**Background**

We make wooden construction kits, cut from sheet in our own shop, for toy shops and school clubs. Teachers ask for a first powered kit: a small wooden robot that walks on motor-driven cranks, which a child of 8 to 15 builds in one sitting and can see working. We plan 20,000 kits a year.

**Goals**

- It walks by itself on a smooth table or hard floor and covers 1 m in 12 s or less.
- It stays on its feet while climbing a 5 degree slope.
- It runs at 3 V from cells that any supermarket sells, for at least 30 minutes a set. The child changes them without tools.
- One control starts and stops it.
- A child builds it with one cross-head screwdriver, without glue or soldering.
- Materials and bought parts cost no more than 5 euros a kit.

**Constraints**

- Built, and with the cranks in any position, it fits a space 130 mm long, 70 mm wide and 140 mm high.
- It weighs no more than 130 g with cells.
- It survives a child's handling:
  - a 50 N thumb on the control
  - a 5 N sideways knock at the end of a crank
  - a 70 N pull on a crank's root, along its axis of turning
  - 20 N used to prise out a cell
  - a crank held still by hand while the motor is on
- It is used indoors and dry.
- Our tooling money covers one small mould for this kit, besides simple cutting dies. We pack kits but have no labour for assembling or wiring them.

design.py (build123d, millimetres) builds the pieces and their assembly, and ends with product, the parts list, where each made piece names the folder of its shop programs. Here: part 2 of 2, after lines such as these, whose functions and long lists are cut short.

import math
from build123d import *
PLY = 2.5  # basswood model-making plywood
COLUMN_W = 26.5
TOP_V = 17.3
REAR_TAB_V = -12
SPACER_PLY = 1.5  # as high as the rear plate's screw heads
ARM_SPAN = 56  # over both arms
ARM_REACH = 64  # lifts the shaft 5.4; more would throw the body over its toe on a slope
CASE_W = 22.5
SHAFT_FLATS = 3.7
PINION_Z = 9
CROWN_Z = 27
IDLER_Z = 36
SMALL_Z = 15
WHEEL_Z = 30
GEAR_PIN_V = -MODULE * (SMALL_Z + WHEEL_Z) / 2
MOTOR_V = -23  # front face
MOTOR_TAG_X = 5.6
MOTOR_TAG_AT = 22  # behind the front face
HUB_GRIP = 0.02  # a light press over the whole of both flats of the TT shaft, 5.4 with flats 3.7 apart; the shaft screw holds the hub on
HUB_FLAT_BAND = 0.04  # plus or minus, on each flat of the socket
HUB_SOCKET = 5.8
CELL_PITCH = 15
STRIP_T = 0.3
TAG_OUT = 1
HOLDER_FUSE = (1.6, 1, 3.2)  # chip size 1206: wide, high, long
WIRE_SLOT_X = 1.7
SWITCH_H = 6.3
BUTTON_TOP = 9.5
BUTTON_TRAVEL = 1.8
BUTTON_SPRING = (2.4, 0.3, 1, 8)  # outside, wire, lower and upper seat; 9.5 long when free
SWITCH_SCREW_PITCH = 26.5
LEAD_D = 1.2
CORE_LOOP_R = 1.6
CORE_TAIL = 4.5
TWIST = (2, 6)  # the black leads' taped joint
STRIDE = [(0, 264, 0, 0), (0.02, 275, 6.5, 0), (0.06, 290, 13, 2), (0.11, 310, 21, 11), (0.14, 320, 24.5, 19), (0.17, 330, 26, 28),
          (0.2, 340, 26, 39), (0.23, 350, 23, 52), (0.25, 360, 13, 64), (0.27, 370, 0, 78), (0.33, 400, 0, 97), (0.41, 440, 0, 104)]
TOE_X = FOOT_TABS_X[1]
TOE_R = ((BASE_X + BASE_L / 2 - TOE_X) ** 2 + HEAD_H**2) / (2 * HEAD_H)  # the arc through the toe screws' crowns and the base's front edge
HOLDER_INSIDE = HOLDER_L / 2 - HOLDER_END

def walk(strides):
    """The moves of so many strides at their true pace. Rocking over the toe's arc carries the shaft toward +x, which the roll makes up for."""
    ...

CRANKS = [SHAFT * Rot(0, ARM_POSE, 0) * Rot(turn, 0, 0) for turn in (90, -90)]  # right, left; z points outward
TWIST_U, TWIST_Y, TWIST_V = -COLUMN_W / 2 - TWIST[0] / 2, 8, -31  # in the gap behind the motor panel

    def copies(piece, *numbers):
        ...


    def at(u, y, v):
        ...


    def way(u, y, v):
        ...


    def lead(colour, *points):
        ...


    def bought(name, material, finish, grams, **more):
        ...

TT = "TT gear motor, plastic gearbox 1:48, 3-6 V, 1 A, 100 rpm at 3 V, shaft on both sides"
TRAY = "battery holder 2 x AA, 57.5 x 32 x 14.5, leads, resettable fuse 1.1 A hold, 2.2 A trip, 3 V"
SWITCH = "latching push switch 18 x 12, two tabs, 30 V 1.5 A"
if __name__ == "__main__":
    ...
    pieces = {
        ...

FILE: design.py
        "Shaft end": bought(TT, "acetal", "white plastic", 0.3),
        "Shaft pin": bought(TT, "steel", "steel", 0.6),
        "Gear pin": bought(TT, "steel", "steel", 0.4),
        "Third gear": bought(TT, "acetal", "white plastic", 0.6),
        "Idler gear": bought(TT, "acetal", "white plastic", 1),
        "Crown gear": bought(TT, "acetal", "white plastic", 0.5),
        "Motor can": bought(TT, "steel", "zinc steel", 5.3),
        "Motor cap": bought(TT, "nylon", "#e6dfc4 plastic", 0.7),
        "Motor magnet": bought(TT, "ferrite", "dark grey plastic", 1.8),
        "Motor brush": bought(TT, "phosphor bronze", "copper", 0.05),
        "Motor rotor": bought(TT, "steel", "steel", 4.4),
        "Motor coil": bought(TT, "copper", "copper", 0.7),
        "Commutator": bought(TT, "copper", "copper", 0.1),
        "Motor pinion": bought(TT, "acetal", "white plastic", 0.1),
        "Holder tray": bought(TRAY, "PP", "black plastic", 5.5),
        "Holder eyelet": bought(TRAY, "brass", "brass", 0.2),
        "Holder tag": bought(TRAY, "brass", "nickel", 0.2),
        "Holder fuse": bought(TRAY, "PP", "black plastic", 0.02),
        "Holder link": bought(TRAY, "brass", "nickel", 0.5),
        "Holder spring": bought(TRAY, "spring steel", "nickel", 0.2, flexible=True),
        "Cell": bought("CELL AA", "zinc", "#2b2f8f paint", 17),
        "Switch body": bought(SWITCH, "PA6", "black plastic", 1.3),
        "Switch button": bought(SWITCH, "PA6", "black plastic", 0.2),
        "Switch bridge": bought(SWITCH, "brass", "nickel", 0.08),
        "Switch spring": bought(SWITCH, "spring steel", "steel", 0.04),
        "Switch tab": bought(SWITCH, "brass", "nickel", 0.15),
    }

    def unit(name):
        counts = {"Gearbox screw": 2, "Motor magnet": 2, "Motor brush": 2, "Motor coil": 3, "Holder eyelet": 4, "Holder tag": 2, "Holder spring": 2, "Switch tab": 2}
        return [copy for piece, entry in pieces.items() if entry.get("bought") == name for copy in copies(piece, *range(1, counts.get(piece, 1) + 1))]

    def gear_joint(name, v):
        return {"name": name, "type": "hinge", "on": "frame", "moves": name, "at": at(0, 0, v), "axis": LEFT}

    LEFT, RIGHT, UP, BACK = (0, 1, 0), (0, -1, 0), way(0, 0, 1), way(-1, 0, 0)
    TAG_U, TAG_V = -COLUMN_W / 2 - PLY - SPACER_PLY + TAG_OUT, REAR_TAB_V + HOLDER_INSIDE
    TAB_U, TAB_V, BRUSH_V = SWITCH_SCREW_PITCH / 2, TOP_V + PLY + STRIP_T + LEAD_D / 2, MOTOR_V - MOTOR_TAG_AT
    DUCT_U = (CASE_W + COLUMN_W) / 4  # the leads run down beside the gearbox
    RUNNING_EDGES = [tuple((crank * Pos(ARM_REACH, 0, (ARM_SPAN - PLY) / 2)).position) for crank in CRANKS]

    product = {
        "name": "Tippybot wooden crank walking robot",
        "yearly": 20000,
        "pieces": pieces,
        "bodies": {
            "frame": ["Base-1"],
            "arms": ["Output gear-1", "Shaft end-1", "Shaft pin-1", *copies("Fork hub", 1, 2), *copies("Shaft screw", 1, 2), *copies("Arm", 1, 2), *copies("Arm sticker", 1, 2), *copies("Long screw", 1, 2, 3, 4)],
            "third gear": ["Third gear-1"],
            "idler gear": ["Idler gear-1"],
            "crown gear": ["Crown gear-1"],
            "rotor": ["Motor rotor-1", "Motor pinion-1", "Commutator-1", *copies("Motor coil", 1, 2, 3)],
            "button": ["Switch button-1", "Switch bridge-1"],
        },
        "joins": [
            ["Fork hub-1", "Output gear-1", "press"],
            ["Fork hub-2", "Shaft end-1", "press"],
            ["Right sticker-1", "Side panel-1", "glue"],
            ["Left sticker-1", "Motor panel-1", "glue"],
            ["Arm sticker-1", "Arm-1", "glue"],
            ["Arm sticker-2", "Arm-2", "glue"],
            ["Cell-1", "Holder tray-1", "snap"],
            ["Cell-2", "Holder tray-1", "snap"],
        ],
        "joints": [
            gear_joint("arms", 0),
            gear_joint("third gear", GEAR_PIN_V),
            gear_joint("idler gear", 0),
            gear_joint("crown gear", GEAR_PIN_V),
            {"name": "rotor", "type": "hinge", "on": "frame", "moves": "rotor", "at": at(0, 0, MOTOR_V), "axis": UP},
            {"name": "button", "type": "slide", "on": "frame", "moves": "button", "at": at(0, 0, TOP_V + PLY + BUTTON_TOP), "axis": way(0, 0, -1), "range": [0, BUTTON_TRAVEL], "holds_by": ["Switch button-1", "Switch body-1"]},
        ],
        "stops": [
            {"joint": "button", "at": 0, "between": ["Switch button-1", "Switch body-1"]},
            {"joint": "button", "at": BUTTON_TRAVEL, "between": ["Switch bridge-1", "Switch tab-1"]},
        ],
        "springs": [{"copy": "Switch spring-1", "from": ["frame", at(0, 0, TOP_V + PLY + BUTTON_SPRING[2])], "to": ["button", at(0, 0, TOP_V + PLY + BUTTON_SPRING[3])]}],
        "couples": [
            {"follows": "third gear", "drive": "arms", "ratio": -WHEEL_Z / SMALL_Z, "between": ["Third gear-1", "Output gear-1"]},
            {"follows": "idler gear", "drive": "third gear", "ratio": -WHEEL_Z / SMALL_Z, "between": ["Idler gear-1", "Third gear-1"]},
            {"follows": "crown gear", "drive": "idler gear", "ratio": -IDLER_Z / PINION_Z, "between": ["Crown gear-1", "Idler gear-1"]},
            {"follows": "rotor", "drive": "crown gear", "ratio": CROWN_Z / PINION_Z, "between": ["Motor pinion-1", "Crown gear-1"]},
        ],
        # At 3 V: 0.04 N m stalled, a quarter of it lasting, 100 rpm unloaded. It walks at 72 to 83 rpm on about 0.01 N m, with peaks of 0.02.
        "drives": [{"joint": "arms", "by": ["Gearbox case-1", "Output gear-1"], "rated": 0.01, "peak": 0.04, "speed": 600, "brake": False}],
        # It carries no tool or load: these are the middles of the crescents' running edges
        "tools": [{"on": arm_copy, "at": edge, "payload_kg": 0} for arm_copy, edge in zip(copies("Arm", 1, 2), RUNNING_EDGES)],
        # It walks cells first, 70 to 105 mm a turn. The crescents land beside the heel; at the motor's pace their push and its reaction
        # throw the body onto its toe, although its weight lies behind, and vault it on. Turned slowly, it would sink onto its heel instead.
        "balances": True,
        "rolls": {"along": [-1, 0, 0], "wheels": []},
        "rocks": {"axis": LEFT, "centre": [TOE_X, 0, TOE_R], "range": [0, max(tip for _, _, tip, _ in STRIDE)]},
        # One rail: 3 V from two AA cells in series, 0.15 A unloaded, 0.4 A walking, 1 A stalled; 26 AWG leads, no board, brake or sensor.
        # The holder's resettable fuse holds 1.1 A and trips at 2.2 A; the leads bear about 3 A. The switch is the stop.
        # Holder and motor each come with a red and a black lead soldered on. The holder's red goes under the switch's rear screw,
        # the motor's red under its front screw, and the black ones are twisted together. So wired, colour to colour, the arms rise in front.
        "cables": [
            lead("red", ((TAG_U, -CELL_PITCH / 2, TAG_V - STRIP_T - HOLDER_FUSE[2]), (1, 0, -1.2)), ((-14.2, -CELL_PITCH / 2, 7), (0, 0, -1)), ((-15.3, -3, 1.8), (-0.1, 1, 0)), ((-15.6, WIRE_SLOT_X, 7), (0, 0, 1)),
                 ((-18.7, WIRE_SLOT_X, 16), (-0.2, 0, 1)), ((-18.6, 2.5, 19.5), (0.2, 0.4, 1)), ((-15.5, 6.8, 22), (1, 0.6, 0)), ((-TAB_U + CORE_LOOP_R, CORE_TAIL, TAB_V), (0.3, -1, -0.3))),
            lead("red", ((TAB_U + CORE_TAIL, -CORE_LOOP_R, TAB_V), (1, 0, -1)), ((18.8, -CORE_LOOP_R, 16.6), (-0.1, 0, -1)), ((14.8, -CORE_LOOP_R, 7.5), (-0.45, 0, -1)), ((DUCT_U, -CORE_LOOP_R, -6), (0, 0, -1)),
                 ((DUCT_U, 0, -24), (0, 0.1, -1)), ((21, 4, -35), (0.2, 0, -1)), ((15, -2, -43), (-1, -0.9, -0.4)), ((MOTOR_TAG_X + 0.8, -8.5, BRUSH_V), (-1, -0.2, -0.1))),
            lead("black", ((TAG_U, CELL_PITCH / 2, TAG_V), (1, 0, -1.2)), ((-14.6, 6.5, 8), (0, -0.2, -1)), ((-DUCT_U, 4.5, -2), (0, 0, -1)), ((-DUCT_U, 4.5, -22), (0, 0, -1)),
                 ((TWIST_U, TWIST_Y, TWIST_V), (-0.2, 0.3, -1))),
            lead("black", ((TWIST_U, TWIST_Y, TWIST_V - TWIST[1]), (0.2, -0.4, -1)), ((-12.5, 0, -42), (0.2, -1, -0.3)), ((-MOTOR_TAG_X - 0.8, -8.5, BRUSH_V), (1, -0.4, -0.2))),
        ],
        "order": [
            {"put": ["Motor panel-1"]},
            {"put": ["Left sticker-1"], "from": LEFT, "travel": 10},
            {"put": unit(TT), "from": RIGHT, "travel": 20},  # its red lead is laid out in front, its black one behind
            {"put": copies("Motor screw", 1, 2), "from": RIGHT, "travel": 30},
            {"put": copies("Motor nut", 1, 2), "from": LEFT, "travel": 10},
            {"group": "right panel", "steps": [{"put": ["Side panel-1"]}, {"put": ["Right sticker-1"], "from": RIGHT, "travel": 10}]},
            {"put": ["@right panel"], "from": RIGHT, "travel": 20},
            {"put": ["Rear plate-1"], "from": BACK, "travel": 40},
            {"put": copies("Short screw", 1, 2), "from": BACK, "travel": 15},
            {"put": ["Base-1"], "from": [0, 0, -1], "travel": 15},
            {"put": copies("Long screw", 5, 6, 7, 8), "from": [0, 0, -1], "travel": 15},
            {"put": ["Spacer-1"], "from": BACK, "travel": 40},
            {"put": unit(TRAY), "from": BACK, "travel": 40},
            {"put": copies("Medium screw", 3, 4), "from": BACK, "travel": 25},
            {"put": ["Lead twist-1"], "from": LEFT, "travel": 15},  # twisted outside on the left, then tucked in
            # Motor and holder are in; the head is wired just above the open body, on the slack of their red leads
            {"group": "head", "steps": [
                {"put": ["Yoke-1"]},
                {"put": ["Top plate-1"], "from": UP, "travel": 15},
                {"put": unit(SWITCH), "from": UP, "travel": 15},
                {"put": copies("Lead end", 1, 2), "from": UP, "travel": 15},
                {"put": copies("Medium screw", 1, 2), "from": UP, "travel": 15},
            ]},
            {"put": ["@head"], "from": UP, "travel": 10},
            {"put": copies("Short screw", 3, 4), "from": UP, "travel": 15},
            {"put": ["Fork hub-1"], "from": RIGHT, "travel": 15},
            {"put": ["Shaft screw-1"], "from": RIGHT, "travel": 20},
            {"put": ["Fork hub-2"], "from": LEFT, "travel": 15},
            {"put": ["Shaft screw-2"], "from": LEFT, "travel": 20},
            {"group": "right arm", "steps": [{"put": ["Arm-1"]}, {"put": ["Arm sticker-1"], "from": RIGHT, "travel": 10}]},
            {"put": ["@right arm"], "from": RIGHT, "travel": 15},
            {"put": copies("Long screw", 1, 2), "from": RIGHT, "travel": 15},
            {"group": "left arm", "steps": [{"put": ["Arm-2"]}, {"put": ["Arm sticker-2"], "from": LEFT, "travel": 10}]},
            {"put": ["@left arm"], "from": LEFT, "travel": 15},
            {"put": copies("Long screw", 3, 4), "from": LEFT, "travel": 15},
            {"put": copies("Cell", 1, 2), "from": BACK, "travel": 30},
        ],
        "show": [
            {"move": {"button": BUTTON_TRAVEL}, "seconds": 0.9},
            *walk(strides=5),
            {"move": {"button": 0}, "seconds": 0.9},
        ],
        "tolerances": {"Fork hub": {"datums": [[0, SHAFT_FLATS / 2, 0]], "features": [{"at": [side * (SHAFT_FLATS - HUB_GRIP) / 2, 0, -HUB_SOCKET / 2], "place": HUB_FLAT_BAND} for side in (-1, 1)]}},
        "spec": {
            "grams": 100,
            "volts": 3,
            "loads": [  # the stalled motor, a child's thumb, a knock from the side, a tug along the shaft, a cell prised out
                {"joint": "arms", "newton_metres": 0.04},
                {"on": "Switch body-1", "newtons": 50, "way": way(0, 0, -1), "at": at(0, 0, TOP_V + PLY + SWITCH_H)},
                {"on": "Arm-1", "newtons": 5, "way": LEFT, "at": RUNNING_EDGES[0]},
                {"on": "Fork hub-1", "newtons": 70, "way": RIGHT, "at": at(0, PLY - ARM_SPAN / 2, 0)},
                {"on": "Holder tray-1", "newtons": 20, "way": BACK, "at": at(TAG_U - TAG_OUT, 0, TAG_V)},
            ],
        },
    }
